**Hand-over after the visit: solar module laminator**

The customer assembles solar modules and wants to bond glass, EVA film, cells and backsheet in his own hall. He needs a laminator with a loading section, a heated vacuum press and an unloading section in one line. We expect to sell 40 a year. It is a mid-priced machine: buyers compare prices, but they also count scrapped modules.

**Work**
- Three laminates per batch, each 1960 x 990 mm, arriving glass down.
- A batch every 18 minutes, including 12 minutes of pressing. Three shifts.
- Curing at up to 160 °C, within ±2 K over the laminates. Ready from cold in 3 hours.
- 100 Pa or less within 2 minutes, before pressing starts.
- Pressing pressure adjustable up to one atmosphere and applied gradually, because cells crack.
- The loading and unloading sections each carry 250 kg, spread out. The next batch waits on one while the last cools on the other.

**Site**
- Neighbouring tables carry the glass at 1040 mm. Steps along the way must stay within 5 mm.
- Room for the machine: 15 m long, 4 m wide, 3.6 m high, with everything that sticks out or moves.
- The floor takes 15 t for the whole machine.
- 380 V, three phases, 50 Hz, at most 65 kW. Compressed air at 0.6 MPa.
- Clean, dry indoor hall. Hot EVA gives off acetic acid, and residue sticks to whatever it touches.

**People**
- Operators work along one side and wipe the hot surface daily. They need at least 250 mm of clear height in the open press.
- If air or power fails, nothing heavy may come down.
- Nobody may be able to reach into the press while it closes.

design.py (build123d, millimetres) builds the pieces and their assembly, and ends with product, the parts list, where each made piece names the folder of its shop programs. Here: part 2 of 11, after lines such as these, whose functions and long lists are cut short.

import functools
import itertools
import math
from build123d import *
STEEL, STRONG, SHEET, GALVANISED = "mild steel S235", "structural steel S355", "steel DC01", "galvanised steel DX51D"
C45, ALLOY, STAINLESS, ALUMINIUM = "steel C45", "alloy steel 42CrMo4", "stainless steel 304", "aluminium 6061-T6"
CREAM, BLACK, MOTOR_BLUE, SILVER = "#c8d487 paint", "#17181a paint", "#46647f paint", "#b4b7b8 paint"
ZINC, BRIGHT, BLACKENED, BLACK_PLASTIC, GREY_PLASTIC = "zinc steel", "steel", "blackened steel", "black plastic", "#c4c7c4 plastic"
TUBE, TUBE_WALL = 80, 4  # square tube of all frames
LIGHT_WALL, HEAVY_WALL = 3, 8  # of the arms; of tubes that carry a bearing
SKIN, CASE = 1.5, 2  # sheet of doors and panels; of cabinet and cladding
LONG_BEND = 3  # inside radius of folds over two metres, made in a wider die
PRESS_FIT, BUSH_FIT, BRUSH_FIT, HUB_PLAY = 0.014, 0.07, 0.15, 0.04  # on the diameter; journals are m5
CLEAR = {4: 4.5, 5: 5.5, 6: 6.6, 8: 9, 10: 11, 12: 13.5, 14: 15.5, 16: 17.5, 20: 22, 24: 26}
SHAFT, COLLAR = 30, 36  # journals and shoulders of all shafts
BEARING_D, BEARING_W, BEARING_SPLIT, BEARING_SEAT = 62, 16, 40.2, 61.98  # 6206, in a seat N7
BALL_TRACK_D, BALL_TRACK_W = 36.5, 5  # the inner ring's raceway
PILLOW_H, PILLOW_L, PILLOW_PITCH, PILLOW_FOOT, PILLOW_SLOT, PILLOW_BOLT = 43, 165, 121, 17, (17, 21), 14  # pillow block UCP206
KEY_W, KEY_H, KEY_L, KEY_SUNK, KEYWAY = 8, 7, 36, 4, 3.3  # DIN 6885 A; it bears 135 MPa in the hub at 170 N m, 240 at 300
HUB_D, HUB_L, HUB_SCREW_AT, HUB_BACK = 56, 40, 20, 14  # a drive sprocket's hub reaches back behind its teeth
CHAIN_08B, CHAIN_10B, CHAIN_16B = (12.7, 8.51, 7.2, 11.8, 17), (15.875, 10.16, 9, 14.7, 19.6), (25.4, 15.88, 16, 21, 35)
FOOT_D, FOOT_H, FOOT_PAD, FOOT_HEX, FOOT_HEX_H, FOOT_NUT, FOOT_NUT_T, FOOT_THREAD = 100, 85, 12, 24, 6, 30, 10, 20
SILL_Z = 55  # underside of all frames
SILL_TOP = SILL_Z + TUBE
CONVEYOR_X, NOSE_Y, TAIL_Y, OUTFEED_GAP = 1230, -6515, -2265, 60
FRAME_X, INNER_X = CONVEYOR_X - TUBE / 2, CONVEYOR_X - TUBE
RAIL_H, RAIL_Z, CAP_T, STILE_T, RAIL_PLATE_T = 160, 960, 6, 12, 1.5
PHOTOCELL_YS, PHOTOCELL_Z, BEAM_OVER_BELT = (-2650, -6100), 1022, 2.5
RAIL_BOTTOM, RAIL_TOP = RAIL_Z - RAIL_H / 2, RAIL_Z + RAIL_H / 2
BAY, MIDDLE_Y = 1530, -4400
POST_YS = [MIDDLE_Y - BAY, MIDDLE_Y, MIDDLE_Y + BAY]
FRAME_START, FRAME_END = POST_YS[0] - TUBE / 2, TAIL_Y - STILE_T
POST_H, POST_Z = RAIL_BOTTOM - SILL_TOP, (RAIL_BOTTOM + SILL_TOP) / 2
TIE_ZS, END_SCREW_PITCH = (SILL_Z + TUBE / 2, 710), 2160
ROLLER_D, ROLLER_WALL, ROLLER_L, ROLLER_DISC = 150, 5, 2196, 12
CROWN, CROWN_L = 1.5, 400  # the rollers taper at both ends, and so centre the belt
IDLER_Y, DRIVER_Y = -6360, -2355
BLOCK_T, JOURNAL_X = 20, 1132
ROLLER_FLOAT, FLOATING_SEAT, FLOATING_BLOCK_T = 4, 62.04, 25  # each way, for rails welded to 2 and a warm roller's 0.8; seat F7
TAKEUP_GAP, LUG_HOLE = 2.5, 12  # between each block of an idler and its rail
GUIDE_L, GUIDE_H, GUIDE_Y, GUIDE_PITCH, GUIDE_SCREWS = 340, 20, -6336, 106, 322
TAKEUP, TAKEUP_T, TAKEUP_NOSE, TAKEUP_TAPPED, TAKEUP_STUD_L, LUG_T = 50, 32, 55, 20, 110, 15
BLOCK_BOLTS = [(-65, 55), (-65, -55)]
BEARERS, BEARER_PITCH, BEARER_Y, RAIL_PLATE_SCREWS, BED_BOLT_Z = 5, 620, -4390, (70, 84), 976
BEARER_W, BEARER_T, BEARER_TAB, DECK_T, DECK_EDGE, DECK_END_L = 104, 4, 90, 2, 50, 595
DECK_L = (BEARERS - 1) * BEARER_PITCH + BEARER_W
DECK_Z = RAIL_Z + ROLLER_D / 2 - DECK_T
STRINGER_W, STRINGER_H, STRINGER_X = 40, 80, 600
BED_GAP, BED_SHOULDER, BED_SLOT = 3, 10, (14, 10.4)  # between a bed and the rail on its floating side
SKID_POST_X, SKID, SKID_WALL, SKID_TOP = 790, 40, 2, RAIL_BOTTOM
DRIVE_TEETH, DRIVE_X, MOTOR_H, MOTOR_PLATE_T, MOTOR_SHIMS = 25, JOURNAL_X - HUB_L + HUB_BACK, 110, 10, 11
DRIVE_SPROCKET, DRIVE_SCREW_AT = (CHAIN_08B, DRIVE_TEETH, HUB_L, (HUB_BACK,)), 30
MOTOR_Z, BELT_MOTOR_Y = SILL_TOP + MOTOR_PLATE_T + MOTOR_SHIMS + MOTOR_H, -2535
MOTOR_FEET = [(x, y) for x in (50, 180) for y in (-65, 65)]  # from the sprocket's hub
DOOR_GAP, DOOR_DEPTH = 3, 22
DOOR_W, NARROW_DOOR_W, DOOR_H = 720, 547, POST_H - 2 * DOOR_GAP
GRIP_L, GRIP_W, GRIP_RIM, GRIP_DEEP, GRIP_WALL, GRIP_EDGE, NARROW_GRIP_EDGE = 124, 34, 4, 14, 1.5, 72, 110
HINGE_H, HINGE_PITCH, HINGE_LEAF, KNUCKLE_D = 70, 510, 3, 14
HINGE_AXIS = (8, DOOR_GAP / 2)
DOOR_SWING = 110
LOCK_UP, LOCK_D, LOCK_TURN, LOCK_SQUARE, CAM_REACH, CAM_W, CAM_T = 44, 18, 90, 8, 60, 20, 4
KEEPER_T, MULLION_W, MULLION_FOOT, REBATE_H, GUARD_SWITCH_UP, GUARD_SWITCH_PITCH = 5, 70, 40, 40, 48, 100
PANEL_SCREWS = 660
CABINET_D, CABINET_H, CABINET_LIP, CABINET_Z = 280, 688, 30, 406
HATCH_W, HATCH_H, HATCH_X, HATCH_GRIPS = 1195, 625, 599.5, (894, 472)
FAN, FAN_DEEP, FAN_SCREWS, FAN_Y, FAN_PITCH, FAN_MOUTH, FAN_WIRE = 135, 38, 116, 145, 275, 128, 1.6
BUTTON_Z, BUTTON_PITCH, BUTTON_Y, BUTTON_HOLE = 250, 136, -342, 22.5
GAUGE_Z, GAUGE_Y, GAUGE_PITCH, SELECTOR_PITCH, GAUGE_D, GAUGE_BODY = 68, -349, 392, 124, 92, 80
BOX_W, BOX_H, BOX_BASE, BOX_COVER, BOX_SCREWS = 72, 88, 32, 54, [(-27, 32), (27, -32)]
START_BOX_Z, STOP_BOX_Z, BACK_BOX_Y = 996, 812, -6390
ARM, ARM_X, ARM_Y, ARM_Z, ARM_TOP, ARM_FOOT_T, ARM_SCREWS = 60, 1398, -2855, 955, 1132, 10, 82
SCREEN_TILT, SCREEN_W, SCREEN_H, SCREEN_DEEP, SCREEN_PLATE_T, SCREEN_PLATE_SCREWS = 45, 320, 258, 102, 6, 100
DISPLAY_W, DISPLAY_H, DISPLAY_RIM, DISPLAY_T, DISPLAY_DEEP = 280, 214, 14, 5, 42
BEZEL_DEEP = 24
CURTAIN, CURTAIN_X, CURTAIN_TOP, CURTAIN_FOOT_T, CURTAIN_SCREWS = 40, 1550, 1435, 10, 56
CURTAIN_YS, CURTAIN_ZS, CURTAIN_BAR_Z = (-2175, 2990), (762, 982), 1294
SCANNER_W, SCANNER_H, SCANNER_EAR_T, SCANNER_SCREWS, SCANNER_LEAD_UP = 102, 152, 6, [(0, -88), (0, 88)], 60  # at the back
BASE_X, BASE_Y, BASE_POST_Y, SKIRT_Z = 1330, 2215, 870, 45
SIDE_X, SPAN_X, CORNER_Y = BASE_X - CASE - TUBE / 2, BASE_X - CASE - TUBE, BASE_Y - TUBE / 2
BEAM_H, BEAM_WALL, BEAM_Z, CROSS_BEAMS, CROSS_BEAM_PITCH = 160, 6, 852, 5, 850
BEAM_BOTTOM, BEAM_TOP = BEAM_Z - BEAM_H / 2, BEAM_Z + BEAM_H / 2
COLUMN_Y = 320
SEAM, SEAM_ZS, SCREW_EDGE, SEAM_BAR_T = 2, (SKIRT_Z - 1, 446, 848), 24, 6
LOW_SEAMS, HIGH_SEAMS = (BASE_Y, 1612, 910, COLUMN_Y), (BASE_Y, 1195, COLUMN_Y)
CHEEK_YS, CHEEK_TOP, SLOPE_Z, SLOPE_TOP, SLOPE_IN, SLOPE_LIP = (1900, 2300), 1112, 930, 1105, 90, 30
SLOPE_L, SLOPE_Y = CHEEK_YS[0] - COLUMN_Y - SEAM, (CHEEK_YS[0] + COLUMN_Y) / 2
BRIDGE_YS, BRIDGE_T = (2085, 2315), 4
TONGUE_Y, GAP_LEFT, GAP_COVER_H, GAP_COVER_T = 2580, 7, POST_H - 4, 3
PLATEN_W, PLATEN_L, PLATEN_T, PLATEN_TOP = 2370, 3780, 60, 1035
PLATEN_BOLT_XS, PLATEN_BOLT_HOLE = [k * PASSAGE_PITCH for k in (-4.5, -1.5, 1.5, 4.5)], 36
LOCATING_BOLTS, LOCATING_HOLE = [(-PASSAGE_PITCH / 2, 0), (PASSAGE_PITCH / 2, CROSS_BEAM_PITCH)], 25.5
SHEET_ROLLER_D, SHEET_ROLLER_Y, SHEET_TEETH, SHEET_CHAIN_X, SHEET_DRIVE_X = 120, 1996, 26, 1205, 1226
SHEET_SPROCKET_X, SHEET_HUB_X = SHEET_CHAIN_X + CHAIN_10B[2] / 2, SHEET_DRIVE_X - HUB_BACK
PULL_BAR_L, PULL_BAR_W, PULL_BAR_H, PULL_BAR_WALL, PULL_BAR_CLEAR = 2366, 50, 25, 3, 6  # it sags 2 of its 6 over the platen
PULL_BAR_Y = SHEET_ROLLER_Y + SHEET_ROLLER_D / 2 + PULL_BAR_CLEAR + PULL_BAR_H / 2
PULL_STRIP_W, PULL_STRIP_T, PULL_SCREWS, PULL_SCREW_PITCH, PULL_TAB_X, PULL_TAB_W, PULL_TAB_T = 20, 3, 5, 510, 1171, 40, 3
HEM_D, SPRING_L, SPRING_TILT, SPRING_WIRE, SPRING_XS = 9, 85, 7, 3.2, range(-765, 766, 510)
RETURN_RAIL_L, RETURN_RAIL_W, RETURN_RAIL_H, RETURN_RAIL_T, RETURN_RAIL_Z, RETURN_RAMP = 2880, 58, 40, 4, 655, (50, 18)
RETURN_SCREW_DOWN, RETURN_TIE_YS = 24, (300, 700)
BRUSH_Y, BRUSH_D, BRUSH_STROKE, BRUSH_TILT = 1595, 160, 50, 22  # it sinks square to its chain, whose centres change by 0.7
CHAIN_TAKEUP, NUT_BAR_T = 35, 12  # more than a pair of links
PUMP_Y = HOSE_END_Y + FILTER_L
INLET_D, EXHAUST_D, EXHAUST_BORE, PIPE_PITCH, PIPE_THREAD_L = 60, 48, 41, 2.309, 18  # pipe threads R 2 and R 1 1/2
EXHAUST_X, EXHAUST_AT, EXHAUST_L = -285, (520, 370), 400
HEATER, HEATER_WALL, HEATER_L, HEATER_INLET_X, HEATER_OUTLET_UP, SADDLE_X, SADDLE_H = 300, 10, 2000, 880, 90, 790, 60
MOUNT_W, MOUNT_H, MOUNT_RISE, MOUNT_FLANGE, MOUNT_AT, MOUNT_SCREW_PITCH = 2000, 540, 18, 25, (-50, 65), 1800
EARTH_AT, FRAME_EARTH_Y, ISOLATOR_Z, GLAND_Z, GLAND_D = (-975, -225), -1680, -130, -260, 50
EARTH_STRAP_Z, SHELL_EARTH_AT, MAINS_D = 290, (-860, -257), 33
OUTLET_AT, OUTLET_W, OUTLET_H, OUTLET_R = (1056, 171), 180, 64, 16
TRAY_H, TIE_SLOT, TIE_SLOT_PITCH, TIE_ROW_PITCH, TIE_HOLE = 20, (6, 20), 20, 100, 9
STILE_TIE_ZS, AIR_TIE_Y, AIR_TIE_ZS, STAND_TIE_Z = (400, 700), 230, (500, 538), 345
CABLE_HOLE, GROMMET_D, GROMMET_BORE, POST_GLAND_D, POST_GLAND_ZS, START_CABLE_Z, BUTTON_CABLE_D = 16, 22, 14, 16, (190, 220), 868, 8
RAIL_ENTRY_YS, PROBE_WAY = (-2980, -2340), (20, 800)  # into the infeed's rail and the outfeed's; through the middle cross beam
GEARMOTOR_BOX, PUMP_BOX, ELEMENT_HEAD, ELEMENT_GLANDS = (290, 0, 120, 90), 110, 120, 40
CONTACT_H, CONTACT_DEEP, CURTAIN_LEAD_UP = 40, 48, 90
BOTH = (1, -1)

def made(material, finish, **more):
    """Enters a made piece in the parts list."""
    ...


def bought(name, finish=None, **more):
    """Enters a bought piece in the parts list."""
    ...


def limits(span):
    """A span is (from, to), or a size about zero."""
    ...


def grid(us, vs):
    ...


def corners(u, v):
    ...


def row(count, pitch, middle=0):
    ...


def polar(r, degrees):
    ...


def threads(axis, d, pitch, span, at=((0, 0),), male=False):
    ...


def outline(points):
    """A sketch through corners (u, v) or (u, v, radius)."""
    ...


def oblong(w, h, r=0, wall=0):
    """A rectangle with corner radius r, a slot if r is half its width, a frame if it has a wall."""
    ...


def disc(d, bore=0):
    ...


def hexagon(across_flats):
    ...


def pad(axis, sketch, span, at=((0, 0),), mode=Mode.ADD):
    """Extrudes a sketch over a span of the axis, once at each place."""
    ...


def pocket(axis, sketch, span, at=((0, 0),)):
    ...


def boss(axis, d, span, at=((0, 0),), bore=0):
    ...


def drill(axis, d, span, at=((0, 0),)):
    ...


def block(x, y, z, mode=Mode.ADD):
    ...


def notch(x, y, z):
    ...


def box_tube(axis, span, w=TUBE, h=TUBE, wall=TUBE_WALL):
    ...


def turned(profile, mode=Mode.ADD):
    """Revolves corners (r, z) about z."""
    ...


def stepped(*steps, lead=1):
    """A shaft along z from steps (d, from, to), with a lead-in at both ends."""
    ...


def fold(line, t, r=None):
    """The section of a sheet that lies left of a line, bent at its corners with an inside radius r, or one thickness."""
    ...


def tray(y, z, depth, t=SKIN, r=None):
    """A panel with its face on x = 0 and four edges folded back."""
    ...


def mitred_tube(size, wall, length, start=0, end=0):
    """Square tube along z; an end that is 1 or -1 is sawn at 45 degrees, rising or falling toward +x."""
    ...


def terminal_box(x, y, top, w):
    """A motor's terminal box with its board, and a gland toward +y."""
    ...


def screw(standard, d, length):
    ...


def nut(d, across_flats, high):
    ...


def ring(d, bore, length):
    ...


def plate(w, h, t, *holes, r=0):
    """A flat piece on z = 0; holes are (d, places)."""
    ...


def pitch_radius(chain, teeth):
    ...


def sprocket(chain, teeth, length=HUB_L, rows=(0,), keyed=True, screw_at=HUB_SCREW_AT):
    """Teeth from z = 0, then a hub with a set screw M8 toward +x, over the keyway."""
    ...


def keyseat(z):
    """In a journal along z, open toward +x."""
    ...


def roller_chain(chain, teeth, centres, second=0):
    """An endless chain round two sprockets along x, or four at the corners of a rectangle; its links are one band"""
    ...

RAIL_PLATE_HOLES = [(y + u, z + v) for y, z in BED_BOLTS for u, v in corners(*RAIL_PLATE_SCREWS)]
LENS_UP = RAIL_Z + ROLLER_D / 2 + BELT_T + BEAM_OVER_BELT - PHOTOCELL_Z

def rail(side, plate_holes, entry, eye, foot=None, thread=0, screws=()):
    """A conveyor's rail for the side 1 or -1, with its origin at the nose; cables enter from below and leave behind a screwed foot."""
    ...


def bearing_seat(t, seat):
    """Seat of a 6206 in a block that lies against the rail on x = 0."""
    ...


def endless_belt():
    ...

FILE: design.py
@made(STEEL, CREAM)
def make_sill():
    with BuildPart() as p:
        box_tube("Y", (0, FRAME_END - FRAME_START))
        drill("Z", CLEAR[FOOT_THREAD], (-TUBE, 0), [(0, y - FRAME_START) for y in POST_YS])
    return p.part


@made(STEEL, CREAM)
def make_door_post():
    with BuildPart() as p:
        box_tube("Z", POST_H)
    return p.part


@made(STEEL, CREAM)
def make_back_post():
    with BuildPart() as p:
        box_tube("Z", POST_H)
        drill("X", 5, (-TUBE, 0), [(0, z) for z in limits(PANEL_SCREWS)])
        drill("Y", POST_GLAND_D, (-TUBE, 0), [(0, POST_GLAND_ZS[0] - POST_Z)])
    return p.part


@made(STEEL, CREAM)
def make_switch_post():
    # The end post that carries a stop button, and takes two cables down to the cabinet
    with BuildPart() as p:
        box_tube("Z", POST_H)
        drill("Y", 4, (-TUBE, 0), [(u, STOP_BOX_Z - POST_Z + v) for u, v in BOX_SCREWS])
        drill("Y", GROMMET_D, (-TUBE, 0), [(0, STOP_BOX_Z - POST_Z)])
        drill("Y", POST_GLAND_D, (-TUBE, 0), [(0, z - POST_Z) for z in (*POST_GLAND_ZS, START_CABLE_Z)])
    return p.part


@made(STEEL, CREAM)
def make_stile():
    # Closes sill and rail toward the press
    with BuildPart() as p:
        block(TUBE, STILE_T, (SILL_Z - POST_Z, RAIL_TOP - POST_Z))
        drill("X", 5, (-TUBE / 2, 14 - TUBE / 2), [(0, z) for z in limits(PANEL_SCREWS)])
        drill("Y", TIE_HOLE, STILE_T, grid(limits(TUBE - 24), [z - POST_Z for z in STILE_TIE_ZS]))
        drill("Y", 6, STILE_T, [(0, EARTH_STRAP_Z - POST_Z)])
    return p.part


@made(STEEL, CREAM)
def make_screen_rail():
    return rail(1, RAIL_PLATE_HOLES, RAIL_ENTRY_YS[0], PHOTOCELL_YS[0], (ARM_Y, ARM_Z), 8, [(u, 0) for u in limits(ARM_SCREWS)])


@made(STEEL, CREAM)
def make_switch_rail():
    return rail(-1, (), POST_YS[0], PHOTOCELL_YS[0], (BACK_BOX_Y, START_BOX_Z), 4, [(-u, v) for u, v in BOX_SCREWS])


@made(STEEL, CREAM)
def make_curtain_rail():
    return rail(-1, (), RAIL_ENTRY_YS[1], PHOTOCELL_YS[1], (OUTFEED_GAP - CURTAIN_YS[1], CURTAIN_ZS[1]), 6,
        [(u, 0) for u in limits(CURTAIN_SCREWS)])


@made(STEEL, CREAM)
def make_plain_rail():
    return rail(1, (), RAIL_ENTRY_YS[1], PHOTOCELL_YS[1])


@made(STEEL, CREAM)
def make_rail_cap():
    return plate(TUBE, RAIL_H, CAP_T, r=6)


@made(STEEL, CREAM)
def make_switch_cap():
    up = START_BOX_Z - RAIL_Z
    return plate(TUBE, RAIL_H, CAP_T, (4, [(u, up + v) for u, v in BOX_SCREWS]), (CABLE_HOLE, [(0, up)]), r=6)


@made(STEEL, CREAM)
def make_conveyor_tie():
    with BuildPart() as p:
        box_tube("X", 2 * INNER_X)
    return p.part


@made(STEEL, CREAM)
def make_end_tie():
    with BuildPart() as p:
        box_tube("X", 2 * INNER_X)
        drill("Y", 8, (-TUBE, 0), [(x, 0) for x in limits(END_SCREW_PITCH)])
        z = CABINET_Z + MOUNT_AT[1] + (MOUNT_H - MOUNT_FLANGE) / 2 - TIE_ZS[1]
        drill("Y", CLEAR[8], (-TUBE, 0), grid(limits(MOUNT_SCREW_PITCH), [z]))  # clears the mounting plate's screws
    return p.part


@made(STEEL, CREAM)
def make_skid_post():
    with BuildPart() as p:
        box_tube("Z", (0, SKID_TOP - SKID - TIE_ZS[1] - TUBE / 2), SKID, SKID, SKID_WALL)
    return p.part


@made(STEEL, CREAM)
def make_return_skid():
    # Carries the belt's slack side
    with BuildPart() as p:
        box_tube("X", ROLLER_L, SKID, SKID, SKID_WALL)
    return p.part


@made(STEEL, CREAM)
def make_belt_motor_plate():
    with BuildPart() as p:
        block((0, 240), (POST_YS[2] - BELT_MOTOR_Y, FRAME_END - TUBE / 2 - BELT_MOTOR_Y), (0, MOTOR_PLATE_T))
        drill("Z", 10, (0, MOTOR_PLATE_T), MOTOR_FEET)
    return p.part


@made(STEEL, CREAM)
def make_bed_bearer():
    # A channel with two end tabs: one is bolted to its rail, the other floats 3 each way on a shoulder screw
    with BuildPart() as p:
        half, t, end = BEARER_W / 2, BEARER_T, INNER_X - BED_GAP / 2
        pad("X", fold([(half, -DECK_EDGE), (half, 0), (-half, 0), (-half, -DECK_EDGE)], t), 2 * end - 4 * t)
        pad("Y", fold([(end, -BEARER_TAB), (end, 0), (-end, 0), (-end, -BEARER_TAB)], t), BEARER_W - 4 * t)
        drill("X", 8, (0, end), [(0, BED_BOLT_Z - DECK_Z)])
        pocket("X", oblong(*BED_SLOT, BED_SHOULDER), (-end, 0), [(0, BED_BOLT_Z - DECK_Z - (BED_SLOT[1] - BED_SHOULDER) / 2)])
    return p.part


@made(STEEL, CREAM)
def make_bed_stringer():
    # Runs under all bearers and carries the end pans: their edges sink 3.5 under 500 N
    with BuildPart() as p:
        box_tube("Y", DECK_L + 2 * DECK_END_L, STRINGER_W, STRINGER_H, LIGHT_WALL)
    return p.part


@made(SHEET, CREAM)
def make_deck_end_pan():
    with BuildPart() as p:
        tray(DECK_END_L, ROLLER_L, DECK_EDGE + DECK_T, DECK_T, LONG_BEND)
    return p.part


@made(SHEET, CREAM)
def make_slider_deck():
    return plate(ROLLER_L, DECK_L, DECK_T)


@made(SHEET, CREAM)
def make_rail_plate():
    # Covers the way to a bed bolt
    w, h = RAIL_PLATE_SCREWS
    return plate(h + 24, w + 24, RAIL_PLATE_T, (CLEAR[6], corners(h, w)), r=3)


@bought("ISO7380 M6x8", CREAM)
def make_rail_plate_screw():
    return screw("ISO7380", 6, 8)


@bought("ISO4762 M8x12", ZINC)
def make_bed_bolt():
    return screw("ISO4762", 8, 12)


@bought("shoulder screw ISO 7379 10 x 10, M8", BLACKENED, material="alloy steel 42CrMo4", threads=threads("Z", 8, 1.25, (0, -13), male=True))
def make_bed_shoulder_screw():
    with BuildPart() as p:
        stepped((8, -13, 0), (BED_SHOULDER, 0, BED_SHOULDER), (16, BED_SHOULDER, BED_SHOULDER + 7), lead=0.5)
        pocket("Z", hexagon(5), (BED_SHOULDER + 3, BED_SHOULDER + 7))
    return p.part


@bought("ISO4762 M6x16", BLACKENED)
def make_takeup_guide_screw():
    return screw("ISO4762", 6, 16)


@bought("laser retro-reflective photocell for clear objects, on a hollow stud M12 x 1, 24 V", BLACK_PLASTIC, grams=60,
    threads=threads("Z", 12, 1, (0, -12), male=True))
def make_photocell():
    # Its beam skims the belt, so that a laminate's edge breaks it; x is up
    with BuildPart() as p:
        pad("Z", oblong(52, 22, 3), (0, 22), [(14, 0)])
        boss("Z", 12, (-12, 0))
        drill("Z", 4, (21, 22), [(LENS_UP, 0)])
    return p.part


@bought("fine prism reflector 40 x 30 on a stud M8", "#b81622 plastic", grams=12, threads=threads("Z", 8, 1.25, (0, -8), male=True))
def make_reflector():
    with BuildPart() as p:
        pad("Z", oblong(40, 30, 3), (0, 6), [(LENS_UP - 10, 0)])
        boss("Z", 8, (-8, 0))
    return p.part


@made(STEEL, SILVER)
def make_belt_roller_tube():
    with BuildPart() as p:
        r, end = ROLLER_D / 2, ROLLER_L / 2
        half = [(r, end - CROWN_L), (r - CROWN / 2, end), (r - ROLLER_WALL, end)]
        turned([*half, *((u, -z) for u, z in half[::-1])])
    return p.part


@made(STEEL, SILVER)
def make_belt_roller_disc():
    return ring(ROLLER_D - 2 * ROLLER_WALL - 0.2, COLLAR + 0.2, ROLLER_DISC)


@made(STRONG, BRIGHT)
def make_idler_shaft():
    with BuildPart() as p:
        shoulder, end = JOURNAL_X - TAKEUP_GAP, JOURNAL_X - TAKEUP_GAP + BEARING_W
        stepped((SHAFT + PRESS_FIT, -end, -shoulder), (COLLAR, -shoulder, shoulder), (SHAFT + PRESS_FIT, shoulder, end))
    return p.part


@made(STRONG, BRIGHT)
def make_driver_shaft():
    with BuildPart() as p:
        floating, hub = ROLLER_FLOAT - JOURNAL_X, JOURNAL_X - HUB_L
        stepped((SHAFT + PRESS_FIT, floating - BEARING_W, floating), (COLLAR, floating, hub), (SHAFT + PRESS_FIT, hub, JOURNAL_X + BEARING_W))
        keyseat(JOURNAL_X - HUB_L / 2)
    return p.part


@bought("BEARING 6206")
def make_bearing_inner_ring():
    with BuildPart() as p:
        boss("Z", BEARING_SPLIT, (0, BEARING_W), bore=SHAFT)
        pocket("Z", disc(BEARING_D, BALL_TRACK_D), tuple(row(2, BALL_TRACK_W, BEARING_W / 2)))
    return p.part


@bought("BEARING 6206")
def make_bearing_outer_ring():
    # Its balls are one band
    with BuildPart() as p:
        boss("Z", BEARING_D, (0, BEARING_W), bore=BEARING_SPLIT + 0.2)
        boss("Z", BEARING_D, tuple(row(2, BALL_TRACK_W - 0.2, BEARING_W / 2)), bore=BALL_TRACK_D + 0.2)
    return p.part


@made(STEEL, BLACKENED, threads=threads("Y", 10, 1.5, (-TAKEUP_NOSE, TAKEUP_TAPPED - TAKEUP_NOSE), [(-TAKEUP_T / 2, 0)]))
def make_takeup_block():
    with BuildPart() as p:
        block((-TAKEUP_T, 0), (-TAKEUP_NOSE, 42), GUIDE_PITCH - GUIDE_H - 0.2)
        bearing_seat(TAKEUP_T, BEARING_SEAT)
        drill("Y", 10, (-TAKEUP_NOSE, TAKEUP_TAPPED - TAKEUP_NOSE), [(-TAKEUP_T / 2, 0)])
    return p.part


@made(STEEL, BLACKENED)
def make_takeup_guide():
    return plate(GUIDE_H, GUIDE_L, 12, (6, [(0, y) for y in limits(GUIDE_SCREWS)]))


@made(STEEL, CREAM)
def make_takeup_lug():
    with BuildPart() as p:
        tip = -TAKEUP_T - TAKEUP_GAP
        pad("Y", outline([(0, -22), (0, 22), (tip, 12, 4), (tip, -12, 4)]), (0, LUG_T))
        drill("Y", LUG_HOLE, (0, LUG_T), [(tip + TAKEUP_T / 2, 0)])
    return p.part


@bought("stud DIN 976 M10 x 110", BLACKENED, material=C45, threads=threads("Z", 10, 1.5, (0, TAKEUP_STUD_L), male=True))
def make_takeup_stud():
    with BuildPart() as p:
        stepped((10, 0, TAKEUP_STUD_L))
    return p.part


@bought("self-locking nut ISO 7040 M10", ZINC, material=STEEL, threads=threads("Z", 10, 1.5, (0, 10)))
def make_takeup_nut():
    return nut(10, 16, 10)


def driver_block(t, seat):
    with BuildPart() as p:
        pad("X", outline([(-80, -70, 8), (-40, -70), (45, -40, 8), (45, 40, 8), (-40, 70), (-80, 70, 8)]), (-t, 0))
        bearing_seat(t, seat)
        drill("X", CLEAR[8], (-t, 0), BLOCK_BOLTS)
    return p.part


@made(STEEL, BLACKENED)
def make_driver_block():
    # Locates the roller, on the side of its chain
    return driver_block(BLOCK_T, BEARING_SEAT)


@made(STEEL, BLACKENED)
def make_floating_driver_block():
    # Its bearing's outer ring slides in the seat
    return driver_block(FLOATING_BLOCK_T, FLOATING_SEAT)


@bought("ISO4017 M8x30")
def make_block_bolt():
    return screw("ISO4017", 8, 30)


@bought("endless conveyor belt 2180 x 3, green, for 120 C", "#2f9a35 rubber", material="rubber PU", grams=62000)
def make_infeed_belt():
    return endless_belt()


@bought("endless conveyor belt 2180 x 3, green, silicone on glass fabric, for 200 C", "#2f9a35 rubber", material="silicone", grams=66000)
def make_outfeed_belt():
    # Takes the laminates at their curing heat
    return endless_belt()


GEARMOTOR = "helical gear motor 380 V 0.55 kW, 50:1, 28 rpm, 170 N m, foot mounted"


@bought(GEARMOTOR, MOTOR_BLUE, grams=23000)
def make_gearmotor_case():
    # The shaft points to -x; the origin is where the sprocket's hub begins
    with BuildPart() as p:
        pad("X", oblong(100, 170, 30), (25, 205), [(0, -12)])
        block((30, 200), 160, (-MOTOR_H, 18 - MOTOR_H))
        boss("X", 80, (12, 25))
        boss("X", 160, (205, 220))
        boss("X", 130, (220, 390))
        pad("X", outline([polar(74 if k % 4 < 2 else 64, k * 4.5) for k in range(80)]), (235, 380))
        boss("X", 150, (390, 455))
        terminal_box(*GEARMOTOR_BOX)
        drill("X", COLLAR + 0.1, (12, 80))
        drill("Z", CLEAR[10], (-MOTOR_H, 18 - MOTOR_H), MOTOR_FEET)
    return p.part


@bought(GEARMOTOR, BRIGHT, grams=900)
def make_gearmotor_shaft():
    with BuildPart() as p:
        stepped((COLLAR, -80, 0), (SHAFT, 0, HUB_L + 4))
        keyseat(HUB_L / 2)
    return p.part


@bought(f"pack of {MOTOR_SHIMS} slotted motor shims 170 x 160 x 1", ZINC, material=STEEL)
def make_motor_shims():
    # Each one drawn out lowers the motor, and takes 2 of slack from its chain
    with BuildPart() as p:
        block((30, 200), 160, (-MOTOR_SHIMS, 0))
        pocket("Z", oblong(2 * MOTOR_FEET[-1][0] + CLEAR[10], CLEAR[10], CLEAR[10]), (-MOTOR_SHIMS, 0), [(0, y) for _, y in MOTOR_FEET[:2]])
    return p.part


@bought("ISO4762 M10x40")
def make_gearmotor_bolt():
    return screw("ISO4762", 10, 40)


@made(C45, BLACKENED)
def make_drive_sprocket():
    return sprocket(*DRIVE_SPROCKET, screw_at=DRIVE_SCREW_AT)


@bought("parallel key DIN 6885 A 8x7x36", BRIGHT, material=C45)
def make_shaft_key():
    with BuildPart() as p:
        pad("X", oblong(KEY_W, KEY_L, KEY_W / 2), (0, KEY_H))
    return p.part


@bought("ISO4026 M8x10")
def make_hub_screw():
    with BuildPart() as p:
        boss("Z", 8, (-10, 0))
        pocket("Z", hexagon(4), (-4, 0))
    return p.part


@bought("roller chain 08B-1, 138 links", BLACKENED, material=C45, grams=1230)
def make_belt_drive_chain():
    return roller_chain(CHAIN_08B, DRIVE_TEETH, math.hypot(DRIVER_Y - BELT_MOTOR_Y, RAIL_Z - MOTOR_Z))


# ---------------------------------------------------------------- Doors, end cabinet and controls

def grip_cup(inset=0):
    return oblong(GRIP_W - 2 * (GRIP_RIM + inset), GRIP_L - 2 * (GRIP_RIM + inset), GRIP_W)


def door(width, grip_edge, hand=1):
    """A flush door with its origin on the post's edge; it reaches toward +y, or -y if the hand is -1."""
    with BuildPart() as p:
        tray((hand * DOOR_GAP, hand * (DOOR_GAP + width)), DOOR_H, DOOR_DEPTH)
        pocket("X", grip_cup(), (-SKIN, 0), [(hand * (DOOR_GAP + width - grip_edge), 0)])
    return p.part


def hinge_leaf(hand, knuckles):
    x, y = HINGE_AXIS
    with BuildPart() as p:
        pad("X", oblong(15, HINGE_H, 3), (0, HINGE_LEAF), [(y + hand * 15, 0)])
        for span in knuckles:
            block((0, HINGE_LEAF), (y, y + hand * 12), span)
            boss("Z", KNUCKLE_D, span, [HINGE_AXIS])
    return p.part


def cabinet_end():
    """An end wall on x = 0, with its lip on the front, y = 0."""
    block((-CASE, 0), (2 * CASE, CABINET_D), CABINET_H)
    pad("Z", fold([(-CABINET_LIP, 0), (0, 0), (0, CABINET_LIP)], CASE), CABINET_H - 2 * CABINET_LIP)


def rebate():
    """Angle 40 x 25 x 5 behind the cabinet's lip, with its heel on the x axis: ledge, stop and keeper of the panels."""
    length = 2 * (CONVEYOR_X - CASE)
    block(length, (0, DOOR_DEPTH + KEEPER_T - CASE), (0, KEEPER_T))
    block(length, (0, KEEPER_T), (0, REBATE_H))


def button_barrel():
    boss("Z", 22, (-16, 0))


BUTTON_THREAD = threads("Z", 22, 1, (0, -16), male=True)
HINGE = f"weld-on butt hinge 70 x 45, black, stop at {DOOR_SWING} degrees"
LOCK = "snap-in recessed pull 124 x 34 with quarter-turn lock for square key 8, detent and stop at both ends"
FAN_UNIT, BUTTON_BOX = "axial fan 135 x 38 with external-rotor motor, 220 V 20 W", "push-button enclosure, one hole of 22"
GAUGE, DISPLAY = "panel vacuum gauge 80, -0.1 to 0 MPa", "touch screen 10.4 inch, 24 V 10 W"
FAN_PLACES = [(FAN_Y, z) for z in limits(FAN_PITCH)]
DISPLAY_SCREWS = corners(DISPLAY_W - DISPLAY_RIM, DISPLAY_H - DISPLAY_RIM)
BUTTON_PLACES = [(y, BUTTON_Z) for y in row(5, BUTTON_PITCH, BUTTON_Y)]
SELECTOR_PLACES, GAUGE_PLACES = ([(y, GAUGE_Z) for y in row(2, pitch, GAUGE_Y)] for pitch in (SELECTOR_PITCH, GAUGE_PITCH))
BACK_PANEL_END = -BASE_Y - GAP_LEFT - POST_YS[0]
BACK_SCREWS = grid([y - POST_YS[0] for y in (*POST_YS, FRAME_END + STILE_T / 2)], limits(PANEL_SCREWS))


@made(SHEET, CREAM)
def make_door():
    return door(DOOR_W, GRIP_EDGE)


@made(SHEET, CREAM)
def make_narrow_door():
    return door(NARROW_DOOR_W, NARROW_GRIP_EDGE)


@made(SHEET, CREAM)
def make_control_door():
    with BuildPart() as p:
        add(door(DOOR_W, GRIP_EDGE, -1))
        drill("X", BUTTON_HOLE, (-SKIN, 0), BUTTON_PLACES + SELECTOR_PLACES)
        drill("X", GAUGE_BODY + 0.5, (-SKIN, 0), GAUGE_PLACES)
    return p.part


@bought(HINGE, BLACK, material=STEEL)
def make_hinge_frame_leaf():
    with BuildPart() as p:
        add(hinge_leaf(-1, [(12, HINGE_H / 2), (-HINGE_H / 2, -12)]))
        boss("Z", 6, HINGE_H, [HINGE_AXIS])
    return p.part


@bought(HINGE, BLACK, material=STEEL)
def make_hinge_door_leaf():
    with BuildPart() as p:
        add(hinge_leaf(1, [23.8]))
        drill("Z", 6.1, HINGE_H, [HINGE_AXIS])
    return p.part


@bought(LOCK, BLACK_PLASTIC, material="PA6-GF30", flexible=True)
def make_recessed_grip():
    with BuildPart() as p:
        pad("X", oblong(GRIP_W, GRIP_L, GRIP_W), (0, GRIP_WALL))
        pad("X", grip_cup(0.1), (-GRIP_DEEP, 0))
        half, barrel = GRIP_W / 2 - GRIP_RIM, (-DOOR_DEPTH - KEEPER_T + 0.1, 0)
        pad("Z", outline([(-SKIN, -half - 0.5), (-SKIN, half + 0.5), (-7, half - 0.5), (-7, 0.5 - half)]), 80)
        pocket("X", grip_cup(GRIP_WALL), (GRIP_WALL - GRIP_DEEP, GRIP_WALL))
        boss("X", LOCK_D + 2 * GRIP_WALL, barrel, [(0, LOCK_UP)])
        drill("X", LOCK_D, barrel, [(0, LOCK_UP)])
    return p.part


@bought(LOCK, BLACKENED, material=STEEL)
def make_lock_cam():
    # The cam points to +y; its bevelled edges draw the door home
    with BuildPart() as p:
        face, half = -DOOR_DEPTH - KEEPER_T, CAM_W / 2
        boss("X", LOCK_D - 0.1, (face, 0))
        drill("X", LOCK_D - 3, (-LOCK_SQUARE, 0))
        block((-LOCK_SQUARE, 0), LOCK_SQUARE, LOCK_SQUARE)
        pad("X", oblong(CAM_REACH + half, CAM_W, 6), (face - CAM_T, face), [((CAM_REACH - half) / 2, 0)])
        for s in BOTH:
            pocket("Y", outline([(face, s * half / 2), (face, s * half), (face - CAM_T / 2, s * half)]), (CAM_W, CAM_REACH))
    return p.part


@made(STEEL, CREAM)
def make_door_mullion():
    # Stands between sill and rail: two doors shut on its face, and their cams turn behind it
    with BuildPart() as p:
        pad("Y", fold([(-MULLION_FOOT, 0), (0, 0), (0, POST_H), (-MULLION_FOOT, POST_H)], KEEPER_T), MULLION_W)
    return p.part


@made(STEEL, CREAM)
def make_switch_mullion():
    # Stands on a stile: stop, keeper and guard switch of the door beside a belt's drive
    with BuildPart() as p:
        block((-KEEPER_T, 0), MULLION_W, (0, POST_H))
        drill("X", 12, (-KEEPER_T, 0), [(0, GUARD_SWITCH_UP)])
    return p.part


@made(STEEL, CREAM)
def make_lower_rebate():
    with BuildPart() as p:
        rebate()
    return p.part


@made(STEEL, CREAM)
def make_upper_rebate():
    # Carries a guard switch for each panel
    with BuildPart() as p:
        rebate()
        drill("Y", 12, (0, KEEPER_T), [(x, (REBATE_H + KEEPER_T) / 2) for x in limits(GUARD_SWITCH_PITCH)])
    return p.part


@made(SHEET, CREAM)
def make_back_panel():
    # Closes a conveyor's far side and the gap to the press, with vent slots
    with BuildPart() as p:
        block((-SKIN, 0), (-TUBE / 4, TAIL_Y - POST_YS[0]), POST_H + 10)
        block((-SKIN, 0), (TAIL_Y - POST_YS[0], BACK_PANEL_END), GAP_COVER_H)
        drill("X", CLEAR[5], (-SKIN, 0), BACK_SCREWS)
        pocket("X", oblong(160, 8, 4), (-SKIN, 0), grid([y for bay in row(2, BAY, BAY) for y in row(5, 200, bay)], row(5, 24, -200)))
    return p.part


@made(SHEET, CREAM)
def make_pump_back_panel():
    # Lets the vacuum pump's exhaust out
    with BuildPart() as p:
        add(make_back_panel())
        block((-SKIN, 0), (BACK_PANEL_END, BACK_PANEL_END + OUTFEED_GAP), GAP_COVER_H)
        y, z = EXHAUST_AT
        drill("X", EXHAUST_D + 6, (-SKIN, 0), [(OUTFEED_GAP - POST_YS[0] - PUMP_Y - y, POST_Z - SILL_TOP - z)])
    return p.part


@bought("ISO7380 M5x10", ZINC)
def make_back_panel_screw():
    return screw("ISO7380", 5, 10)


@made(SHEET, CREAM)
def make_gap_cover():
    # Keeps arms from the chains between press and outfeed
    with BuildPart() as p:
        block((-GAP_COVER_T, 0), (BASE_Y + GAP_LEFT + TAIL_Y - OUTFEED_GAP, 0), GAP_COVER_H)
    return p.part


@made(SHEET, CREAM)
def make_outfeed_end_panel():
    # Closes the frame's end and the mouths of its sills
    with BuildPart() as p:
        pad("Y", oblong(2 * CONVEYOR_X, TIE_ZS[1] - TIE_ZS[0] + TUBE, 4), (-CASE, 0))
        drill("Y", CLEAR[8], (-CASE, 0), corners(END_SCREW_PITCH, TIE_ZS[1] - TIE_ZS[0]))
    return p.part


@made(SHEET, CREAM)
def make_cabinet_shell():
    with BuildPart() as p:
        top = CABINET_H / 2
        pad("X", fold([(0, CABINET_LIP - top), (0, -top), (CABINET_D, -top), (CABINET_D, top), (0, top), (0, top - CABINET_LIP)], CASE,
            LONG_BEND), 2 * (CONVEYOR_X - CASE))
        drill("Y", CLEAR[8], (CABINET_D - CASE, CABINET_D), grid(limits(END_SCREW_PITCH), [z - CABINET_Z for z in TIE_ZS]))
        drill("Y", 4, (CABINET_D - CASE, CABINET_D), [(x + MOUNT_AT[0], z + MOUNT_AT[1]) for x, z in MOUNT_SCREWS])
        drill("Y", CLEAR[POST_GLAND_D], (CABINET_D - CASE, CABINET_D), [(x, z - CABINET_Z) for x, z in POST_GLANDS])
        pocket("Y", oblong(OUTLET_W, OUTLET_H, OUTLET_R), (CABINET_D - CASE, CABINET_D), [(OUTLET_AT[0], OUTLET_AT[1] - CABINET_Z)])
    return p.part


@made(SHEET, CREAM)
def make_cabinet_fan_wall():
    with BuildPart() as p:
        cabinet_end()
        drill("X", FAN_MOUTH, (-CASE, 0), FAN_PLACES)
        drill("X", CLEAR[4], (-CASE, 0), [(y + u, z + v) for y, z in FAN_PLACES for u, v in corners(FAN_SCREWS, FAN_SCREWS)])
    return p.part


@made(SHEET, CREAM)
def make_cabinet_vent_wall():
    # The fans' air leaves by these slots
    with BuildPart() as p:
        cabinet_end()
        pocket("X", oblong(160, 8, 4), (-CASE, 0), [(FAN_Y, z) for z in row(16, 20, -110)])
        drill("X", 30.5, (-CASE, 0), [(FAN_Y, -ISOLATOR_Z)])
        drill("X", GLAND_D + 0.5, (-CASE, 0), [(FAN_Y, -GLAND_Z)])
    return p.part


@bought("ISO7380 M8x12")
def make_end_screw():
    return screw("ISO7380", 8, 12)


@made(SHEET, CREAM)
def make_cabinet_panel():
    with BuildPart() as p:
        tray(HATCH_W, HATCH_H, DOOR_DEPTH)
        pocket("X", grip_cup().rotate(Axis.Z, 90), (-SKIN, 0), corners(*HATCH_GRIPS))
    return p.part

@bought(FAN_UNIT, BLACK, grams=480, threads=threads("Z", 4, 0.7, (0, -10), corners(FAN_SCREWS, FAN_SCREWS)))
def make_fan_frame():
    with BuildPart() as p:
        pad("Z", oblong(FAN, FAN, 8), (-FAN_DEEP, 0))
        drill("Z", FAN_MOUTH, (-FAN_DEEP, 0))
        block(FAN, 7, (-FAN_DEEP, 4 - FAN_DEEP))
        block(7, FAN, (-FAN_DEEP, 4 - FAN_DEEP))
        boss("Z", 54, (-FAN_DEEP, 6 - FAN_DEEP))
        boss("Z", 30, (-FAN_DEEP, -10))
        drill("Z", 4, (-10, 0), corners(FAN_SCREWS, FAN_SCREWS))
    return p.part


@bought(FAN_UNIT, BLACK_PLASTIC, grams=120)
def make_fan_rotor():
    with BuildPart() as p:
        boss("Z", 54, (6.1 - FAN_DEEP, -4))
        with Locations((0, 0, -18)), PolarLocations(42, 7):
            Box(38, 30, 1.5, rotation=(40, 0, 0))
        drill("Z", 30.1, (-FAN_DEEP, -9.9))
    return p.part


@bought("wire fan guard 135", "chrome", material=STEEL)
def make_fan_guard():
    # Its wire is drawn square
    with BuildPart() as p:
        for d in range(28, FAN_MOUTH, 16):
            boss("Z", d + FAN_WIRE, (FAN_WIRE, 2 * FAN_WIRE), bore=d - FAN_WIRE)
        for turn in (45, -45):
            pad("Z", oblong(FAN_SCREWS * math.sqrt(2), 2 * FAN_WIRE).rotate(Axis.Z, turn), (0, FAN_WIRE))
        boss("Z", 9, (0, FAN_WIRE), corners(FAN_SCREWS, FAN_SCREWS))
        drill("Z", CLEAR[4], (0, FAN_WIRE), corners(FAN_SCREWS, FAN_SCREWS))
    return p.part


@bought("ISO7380 M4x10")
def make_fan_screw():
    return screw("ISO7380", 4, 10)


@bought(BUTTON_BOX, BLACK_PLASTIC, material="ABS")
def make_button_box_base():
    with BuildPart() as p:
        pad("Z", oblong(BOX_W, BOX_H, 5), (0, BOX_BASE))
        pocket("Z", oblong(BOX_W - 5, BOX_H - 5, 3), (3, BOX_BASE))
        pad("Z", oblong(14, 20), (0, BOX_BASE), BOX_SCREWS)
        drill("Z", CLEAR[4], (0, BOX_BASE), BOX_SCREWS)
        drill("Y", BUTTON_CABLE_D, (-BOX_H, 0), [(0, BOX_BASE / 2)])
        drill("Z", CABLE_HOLE, (0, 3))
    return p.part


@bought(BUTTON_BOX, "#ee8410 plastic", material="ABS")
def make_button_box_cover():
    with BuildPart() as p:
        pad("Z", oblong(BOX_W, BOX_H, 5), (-BOX_COVER, 0))
        fillet(p.edges().group_by(Axis.Z)[-1], 2)
        pocket("Z", oblong(BOX_W - 5, BOX_H - 5, 3), (-BOX_COVER, -SKIN))
        pad("Z", oblong(14, 20), (-BOX_COVER, -SKIN), BOX_SCREWS)
        drill("Z", CLEAR[4], (-BOX_COVER, 0), BOX_SCREWS)
        drill("Z", 8, (12 - BOX_COVER, 0), BOX_SCREWS)
        drill("Z", BUTTON_HOLE, (-SKIN, 0))
    return p.part


@bought("ISO4762 M4x50")
def make_button_box_screw():
    return screw("ISO4762", 4, 50)


@bought("push button 22 mm, green, 24 V", "#27d83c plastic", grams=20, threads=BUTTON_THREAD)
def make_start_button():
    with BuildPart() as p:
        turned([(0, 0), (16, 0), (16, 12, 2), (12, 12), (12, 18, 3), (0, 18)])
        button_barrel()
    return p.part


@bought("emergency stop button 22 mm, mushroom 40, 24 V", "#b81622 plastic", grams=35, threads=BUTTON_THREAD)
def make_stop_button():
    with BuildPart() as p:
        turned([(0, 0), (15, 0), (15, 10), (11, 10), (11, 18), (21, 18), (21, 31, 9), (0, 31)])
        button_barrel()
    return p.part


@bought("double push button 22 mm, 24 V", BLACK_PLASTIC, grams=25, threads=BUTTON_THREAD)
def make_double_button():
    with BuildPart() as p:
        pad("Z", oblong(34, 64, 17), (0, 12))
        pad("Z", oblong(18, 16, 5), (12, 15), [(0, v) for v in limits(28)])
        button_barrel()
    return p.part


@bought("selector switch 22 mm, three positions, 24 V", BLACK_PLASTIC, grams=25, threads=BUTTON_THREAD)
def make_selector_switch():
    with BuildPart() as p:
        pad("Z", oblong(28, 28, 4), (0, 6))
        pad("Z", oblong(7, 24, 3), (6, 16))
        button_barrel()
    return p.part


@bought("contact block with two contacts on its fixing collar M22", GREY_PLASTIC, grams=30, threads=threads("Z", 22, 1, (0, -16)))
def make_contact_block():
    with BuildPart() as p:
        boss("Z", 30, (-18, 0))
        block(30, CONTACT_H, (-CONTACT_DEEP, -18))
        drill("Z", 22, (-16, 0))
    return p.part


@bought(GAUGE, "chrome", grams=220, threads=threads("Z", GAUGE_BODY, 1.5, (0, -20), male=True))
def make_gauge_case():
    with BuildPart() as p:
        turned([(0, -46), (6, -46), (6, -30), (GAUGE_BODY / 2, -30), (GAUGE_BODY / 2, 0), (GAUGE_D / 2, 0), (GAUGE_D / 2, 8, 4), (38, 8),
            (38, 3), (1.5, 3), (1.5, 6), (0, 6)])
    return p.part


@bought(GAUGE, "white paint", grams=10)
def make_gauge_dial():
    with BuildPart() as p:
        boss("Z", 75.8, (0, 1), bore=4)
        with Locations((0, 0, 1)), PolarLocations(31, 11, -45, 297):
            Box(8, 1.2, 0.8, mode=Mode.SUBTRACT)
    return p.part


@bought(GAUGE, BLACK, grams=1)
def make_gauge_pointer():
    with BuildPart() as p:
        pad("Z", outline([(-10, -2), (30, -0.5), (30, 0.5), (-10, 2)]), (1, 2))
        boss("Z", 8, (0, 2))
        drill("Z", 3, (0, 2))
    return p.part


@bought("ring nut M80 x 1.5", ZINC, grams=60, threads=threads("Z", GAUGE_BODY, 1.5, (0, 8)))
def make_gauge_ring_nut():
    return ring(GAUGE_D, GAUGE_BODY, 8)


@made(STEEL, BLACK)
def make_arm_foot():
    return plate(104, 90, ARM_FOOT_T, (CLEAR[8], [(u, 0) for u in limits(ARM_SCREWS)]), (30, [(0, 0)]), r=4)


@bought("ISO4762 M8x16", BLACKENED)
def make_arm_screw():
    return screw("ISO4762", 8, 16)


@made(STEEL, BLACK)
def make_arm_beam():
    with BuildPart() as p:
        mitred_tube(ARM, LIGHT_WALL, ARM_X - CONVEYOR_X - ARM_FOOT_T, end=1)
    return p.part


@made(STEEL, BLACK)
def make_arm_upright():
    with BuildPart() as p:
        mitred_tube(ARM, LIGHT_WALL, ARM_TOP - ARM_Z, -1, -1)
    return p.part


@made(STEEL, BLACK)
def make_screen_plate():
    return plate(SCREEN_PLATE_SCREWS + 24, 104, SCREEN_PLATE_T, (6, [(u, 0) for u in limits(SCREEN_PLATE_SCREWS)]), (30, [(0, 0)]), r=6)


@made(SHEET, CREAM)
def make_screen_housing():
    with BuildPart() as p:
        tray(SCREEN_W, SCREEN_H, SCREEN_DEEP - 2 * SKIN - 1)
        drill("X", CLEAR[6], (-SKIN, 0), [(u, 0) for u in limits(SCREEN_PLATE_SCREWS)])
        drill("X", 30, (-SKIN, 0))
        drill("Y", 3.3, SCREEN_W, [(BEZEL_DEEP - 10 - SCREEN_DEEP, 0)])
    return p.part


@bought("ISO7380 M6x8")
def make_screen_housing_screw():
    return screw("ISO7380", 6, 8)


@made(SHEET, "#d9e2bb paint")
def make_screen_bezel():
    with BuildPart() as p:
        tray(SCREEN_W + 2 * SKIN, SCREEN_H + 2 * SKIN + 0.6, BEZEL_DEEP)
        notch((-SKIN, 0), DISPLAY_W - 2 * DISPLAY_RIM + 1, DISPLAY_H - 2 * DISPLAY_RIM + 1)
        drill("X", CLEAR[4], (-SKIN, 0), DISPLAY_SCREWS)
        drill("Y", CLEAR[4], SCREEN_W + 2 * SKIN, [(10 - BEZEL_DEEP, 0)])
    return p.part


@bought("TAPPING 4.2x9.5")
def make_bezel_screw():
    return screw("TAPPING", 4.2, 9.5)


@bought(DISPLAY, "#4d8578 plastic", grams=1400, threads=threads("X", 4, 0.7, (0, 4), DISPLAY_SCREWS))
def make_touch_screen():
    with BuildPart() as p:
        pad("X", oblong(DISPLAY_W, DISPLAY_H, 5), (0, DISPLAY_T))
        block((-DISPLAY_DEEP, 0), DISPLAY_W - 2 * DISPLAY_RIM, DISPLAY_H - 2 * DISPLAY_RIM)
        notch((DISPLAY_T - 2, DISPLAY_T), 216, 162)
        drill("X", 4, (0, 4), DISPLAY_SCREWS)
    return p.part


@bought(DISPLAY, "#c9dcc4 plastic", grams=130)
def make_touch_glass():
    return plate(216, 162, 1.5)


@bought("ISO7380 M4x5")
def make_touch_screen_screw():
    return screw("ISO7380", 4, 5)


# ---------------------------------------------------------------- Press base, platen and transport

def inset(a, b):
    """Where the screws stand between two seams."""
    return [min(a, b) + SCREW_EDGE, max(a, b) - SCREW_EDGE]


LOW_SCREWS = [grid(inset(a, b), inset(*SEAM_ZS[:2])) for a, b in zip(LOW_SEAMS, LOW_SEAMS[1:])]
HIGH_SCREWS = [grid([*inset(a, b), seam - SCREW_EDGE], inset(*SEAM_ZS[1:]))
    for a, b, seam in zip(HIGH_SEAMS, HIGH_SEAMS[1:], LOW_SEAMS[1:])]
SLOPE_SCREWS = [(y, SEAM_ZS[2] + SCREW_EDGE) for y in row(4, 510, SLOPE_Y)]
CHEEK_SCREWS = [(y, SEAM_ZS[2] + SCREW_EDGE) for y in inset(CHEEK_YS[0], BASE_Y)]
REAR_SCREWS = grid([*inset(BASE_Y, COLUMN_Y), LOW_SEAMS[1] - SCREW_EDGE], inset(SEAM_ZS[0], SEAM_ZS[2]))
FRONT_SCREWS = [*itertools.chain(*LOW_SCREWS, *HIGH_SCREWS)]
COVER_HOLES = [(s * y, z) for y, z in FRONT_SCREWS + SLOPE_SCREWS + CHEEK_SCREWS for s in BOTH]
CROSS_BEAM_YS = row(CROSS_BEAMS, CROSS_BEAM_PITCH)
MIDDLE_BOLTS, CORNER_BOLTS = grid(PLATEN_BOLT_XS, CROSS_BEAM_YS[1:-1]) + LOCATING_BOLTS, grid(PLATEN_BOLT_XS[::3], CROSS_BEAM_YS[::4])
PULL_HOLES = [(x, 0) for x in row(PULL_SCREWS, PULL_SCREW_PITCH)]
ROLLER_LINE = pitch_radius(CHAIN_10B, SHEET_TEETH) - CHAIN_10B[1] / 2  # from a shaft to the inside of the transport chain's rollers
SPRING_D, SPRING_FOOT = HEM_D + SPRING_WIRE, PULL_BAR_W / 2  # of a hook, over the wire's middle; where the first one lies
HEM_Y, HEM_UP = PULL_BAR_Y - polar(SPRING_L, SPRING_TILT)[1], SPRING_FOOT + polar(SPRING_L, SPRING_TILT)[0]
PILLOW = "pillow block bearing UCP206"
BRUSH_CYLINDER = f"guided air cylinder, bore 40, stroke {BRUSH_STROKE}, single acting, with a plate for a pillow block"


def cover_holes(y, z, origin):
    """Taps the holes of the cover screws that fall on a member's outer wall."""
    (y0, y1), (z0, z1) = limits(y), limits(z)
    drill("X", 5, (0, TUBE), [(u - origin[0], v - origin[1]) for u, v in COVER_HOLES if y0 < u < y1 and z0 < v < z1])


def seam_bar(span):
    with BuildPart() as p:
        block((TUBE / 2 - SEAM_BAR_T, TUBE / 2), span, TUBE)
        drill("X", 5, (0, TUBE), grid(sorted({y for y, _ in FRONT_SCREWS if span[0] < y < span[1]}), limits(2 * SCREW_EDGE)))
    return p.part


def side_panel(y, z, screws):
    """A flat panel between seams, with its origin at the press's middle and its own half height."""
    (y0, y1), middle = limits(y), sum(z) / 2
    with BuildPart() as p:
        block((-CASE, 0), (y0 + SEAM / 2, y1 - SEAM / 2), z[1] - z[0] - SEAM)
        drill("X", CLEAR[5], (-CASE, 0), [(u, v - middle) for u, v in screws])
    return p.part


def sheet_shaft():
    shoulder, end = SHEET_SPROCKET_X - HUB_L, SIDE_X + 22
    stepped((SHAFT + PRESS_FIT, -end, -shoulder), (COLLAR, -shoulder, shoulder), (SHAFT + PRESS_FIT, shoulder, end))


@made(STEEL, CREAM)
def make_base_sill():
    # Its thicker wall takes the outriggers' moment
    with BuildPart() as p:
        box_tube("Y", 2 * CORNER_Y - TUBE, wall=BEAM_WALL)
        drill("Z", CLEAR[FOOT_THREAD], (-TUBE, 0), [(0, s * BASE_POST_Y) for s in BOTH])
        cover_holes(2 * CORNER_Y - TUBE, (SILL_Z, SILL_TOP), (0, TIE_ZS[0]))
    return p.part


def base_beam(infeed):
    """The lower pillow block at the infeed's end, 1 or -1, slides in slots."""
    with BuildPart() as p:
        box_tube("Y", 2 * CORNER_Y - TUBE, TUBE, BEAM_H, HEAVY_WALL)
        for s, span in ((infeed, (0, BEAM_H)), (-infeed, BEAM_H)):
            drill("Z", PILLOW_BOLT, span, [(0, y) for y in row(2, PILLOW_PITCH, s * SHEET_ROLLER_Y)])
        pocket("Z", oblong(CLEAR[PILLOW_BOLT], CLEAR[PILLOW_BOLT] + CHAIN_TAKEUP, PILLOW_BOLT), (-BEAM_H, 0),
            [(0, y) for y in row(2, PILLOW_PITCH, infeed * (SHEET_ROLLER_Y + CHAIN_TAKEUP / 2))])
        drill("X", CABLE_HOLE, TUBE, [(PROBE_WAY[0], PROBE_WAY[1] - BEAM_Z)])
        cover_holes(2 * CORNER_Y - TUBE, (BEAM_BOTTOM, BEAM_TOP), (0, BEAM_Z))
    return p.part


@made(STEEL, CREAM)
def make_front_base_beam():
    return base_beam(-1)


@made(STEEL, CREAM)
def make_rear_base_beam():
    return base_beam(1)


@made(STEEL, BRIGHT, threads=threads("Z", PILLOW_BOLT, 2, (0, NUT_BAR_T), [(0, y) for y in limits(PILLOW_PITCH)]))
def make_nut_bar():
    # Slides inside a base beam, over its slots
    return plate(TUBE - 3 * HEAVY_WALL - 1, PILLOW_L - 10, NUT_BAR_T, (PILLOW_BOLT, [(0, y) for y in limits(PILLOW_PITCH)]), r=5)


@made(STEEL, CREAM)
def make_corner_post():
    with BuildPart() as p:
        box_tube("Z", (0, PLATEN_TOP - BRIDGE_T - SILL_Z))
        for y in (CORNER_Y, -CORNER_Y):
            cover_holes((y - TUBE / 2, y + TUBE / 2), (SILL_Z, BEAM_TOP), (y, SILL_Z))
        drill("X", 6, (0, TUBE), [(y, CURTAIN_ZS[0] - SILL_Z) for y in limits(CURTAIN_SCREWS)])
        drill("X", CABLE_HOLE, TUBE, [(0, CURTAIN_ZS[0] - SILL_Z)])
        drill("X", 6, (-TUBE, 0), [(0, EARTH_STRAP_Z - SILL_Z)])
    return p.part


@made(STEEL, CREAM)
def make_base_post():
    with BuildPart() as p:
        box_tube("Z", (0, BEAM_BOTTOM - SILL_TOP))
        for y in (BASE_POST_Y, -BASE_POST_Y):
            cover_holes((y - TUBE / 2, y + TUBE / 2), (SILL_TOP, BEAM_BOTTOM), (y, SILL_TOP))
        drill("X", 8, (-TUBE, 0), [(0, RETURN_RAIL_Z - RETURN_SCREW_DOWN - SILL_TOP)])
    return p.part


@made(STEEL, CREAM)
def make_scanner_post():
    with BuildPart() as p:
        up = SEAM_ZS[1] - SILL_TOP
        box_tube("Z", (0, BEAM_BOTTOM - SILL_TOP))
        drill("X", 6, (0, TUBE), [(y, up + z) for y, z in SCANNER_SCREWS])
        drill("X", CABLE_HOLE, TUBE, [(0, up + SCANNER_LEAD_UP)])
        drill("X", 8, (-TUBE, 0), [(0, RETURN_RAIL_Z - RETURN_SCREW_DOWN - SILL_TOP)])
    return p.part


@made(STEEL, CREAM)
def make_base_tie():
    with BuildPart() as p:
        box_tube("X", 2 * SPAN_X)
        drill("Z", 8, (0, TUBE), [(s * SADDLE_X, 0) for s in BOTH])
    return p.part
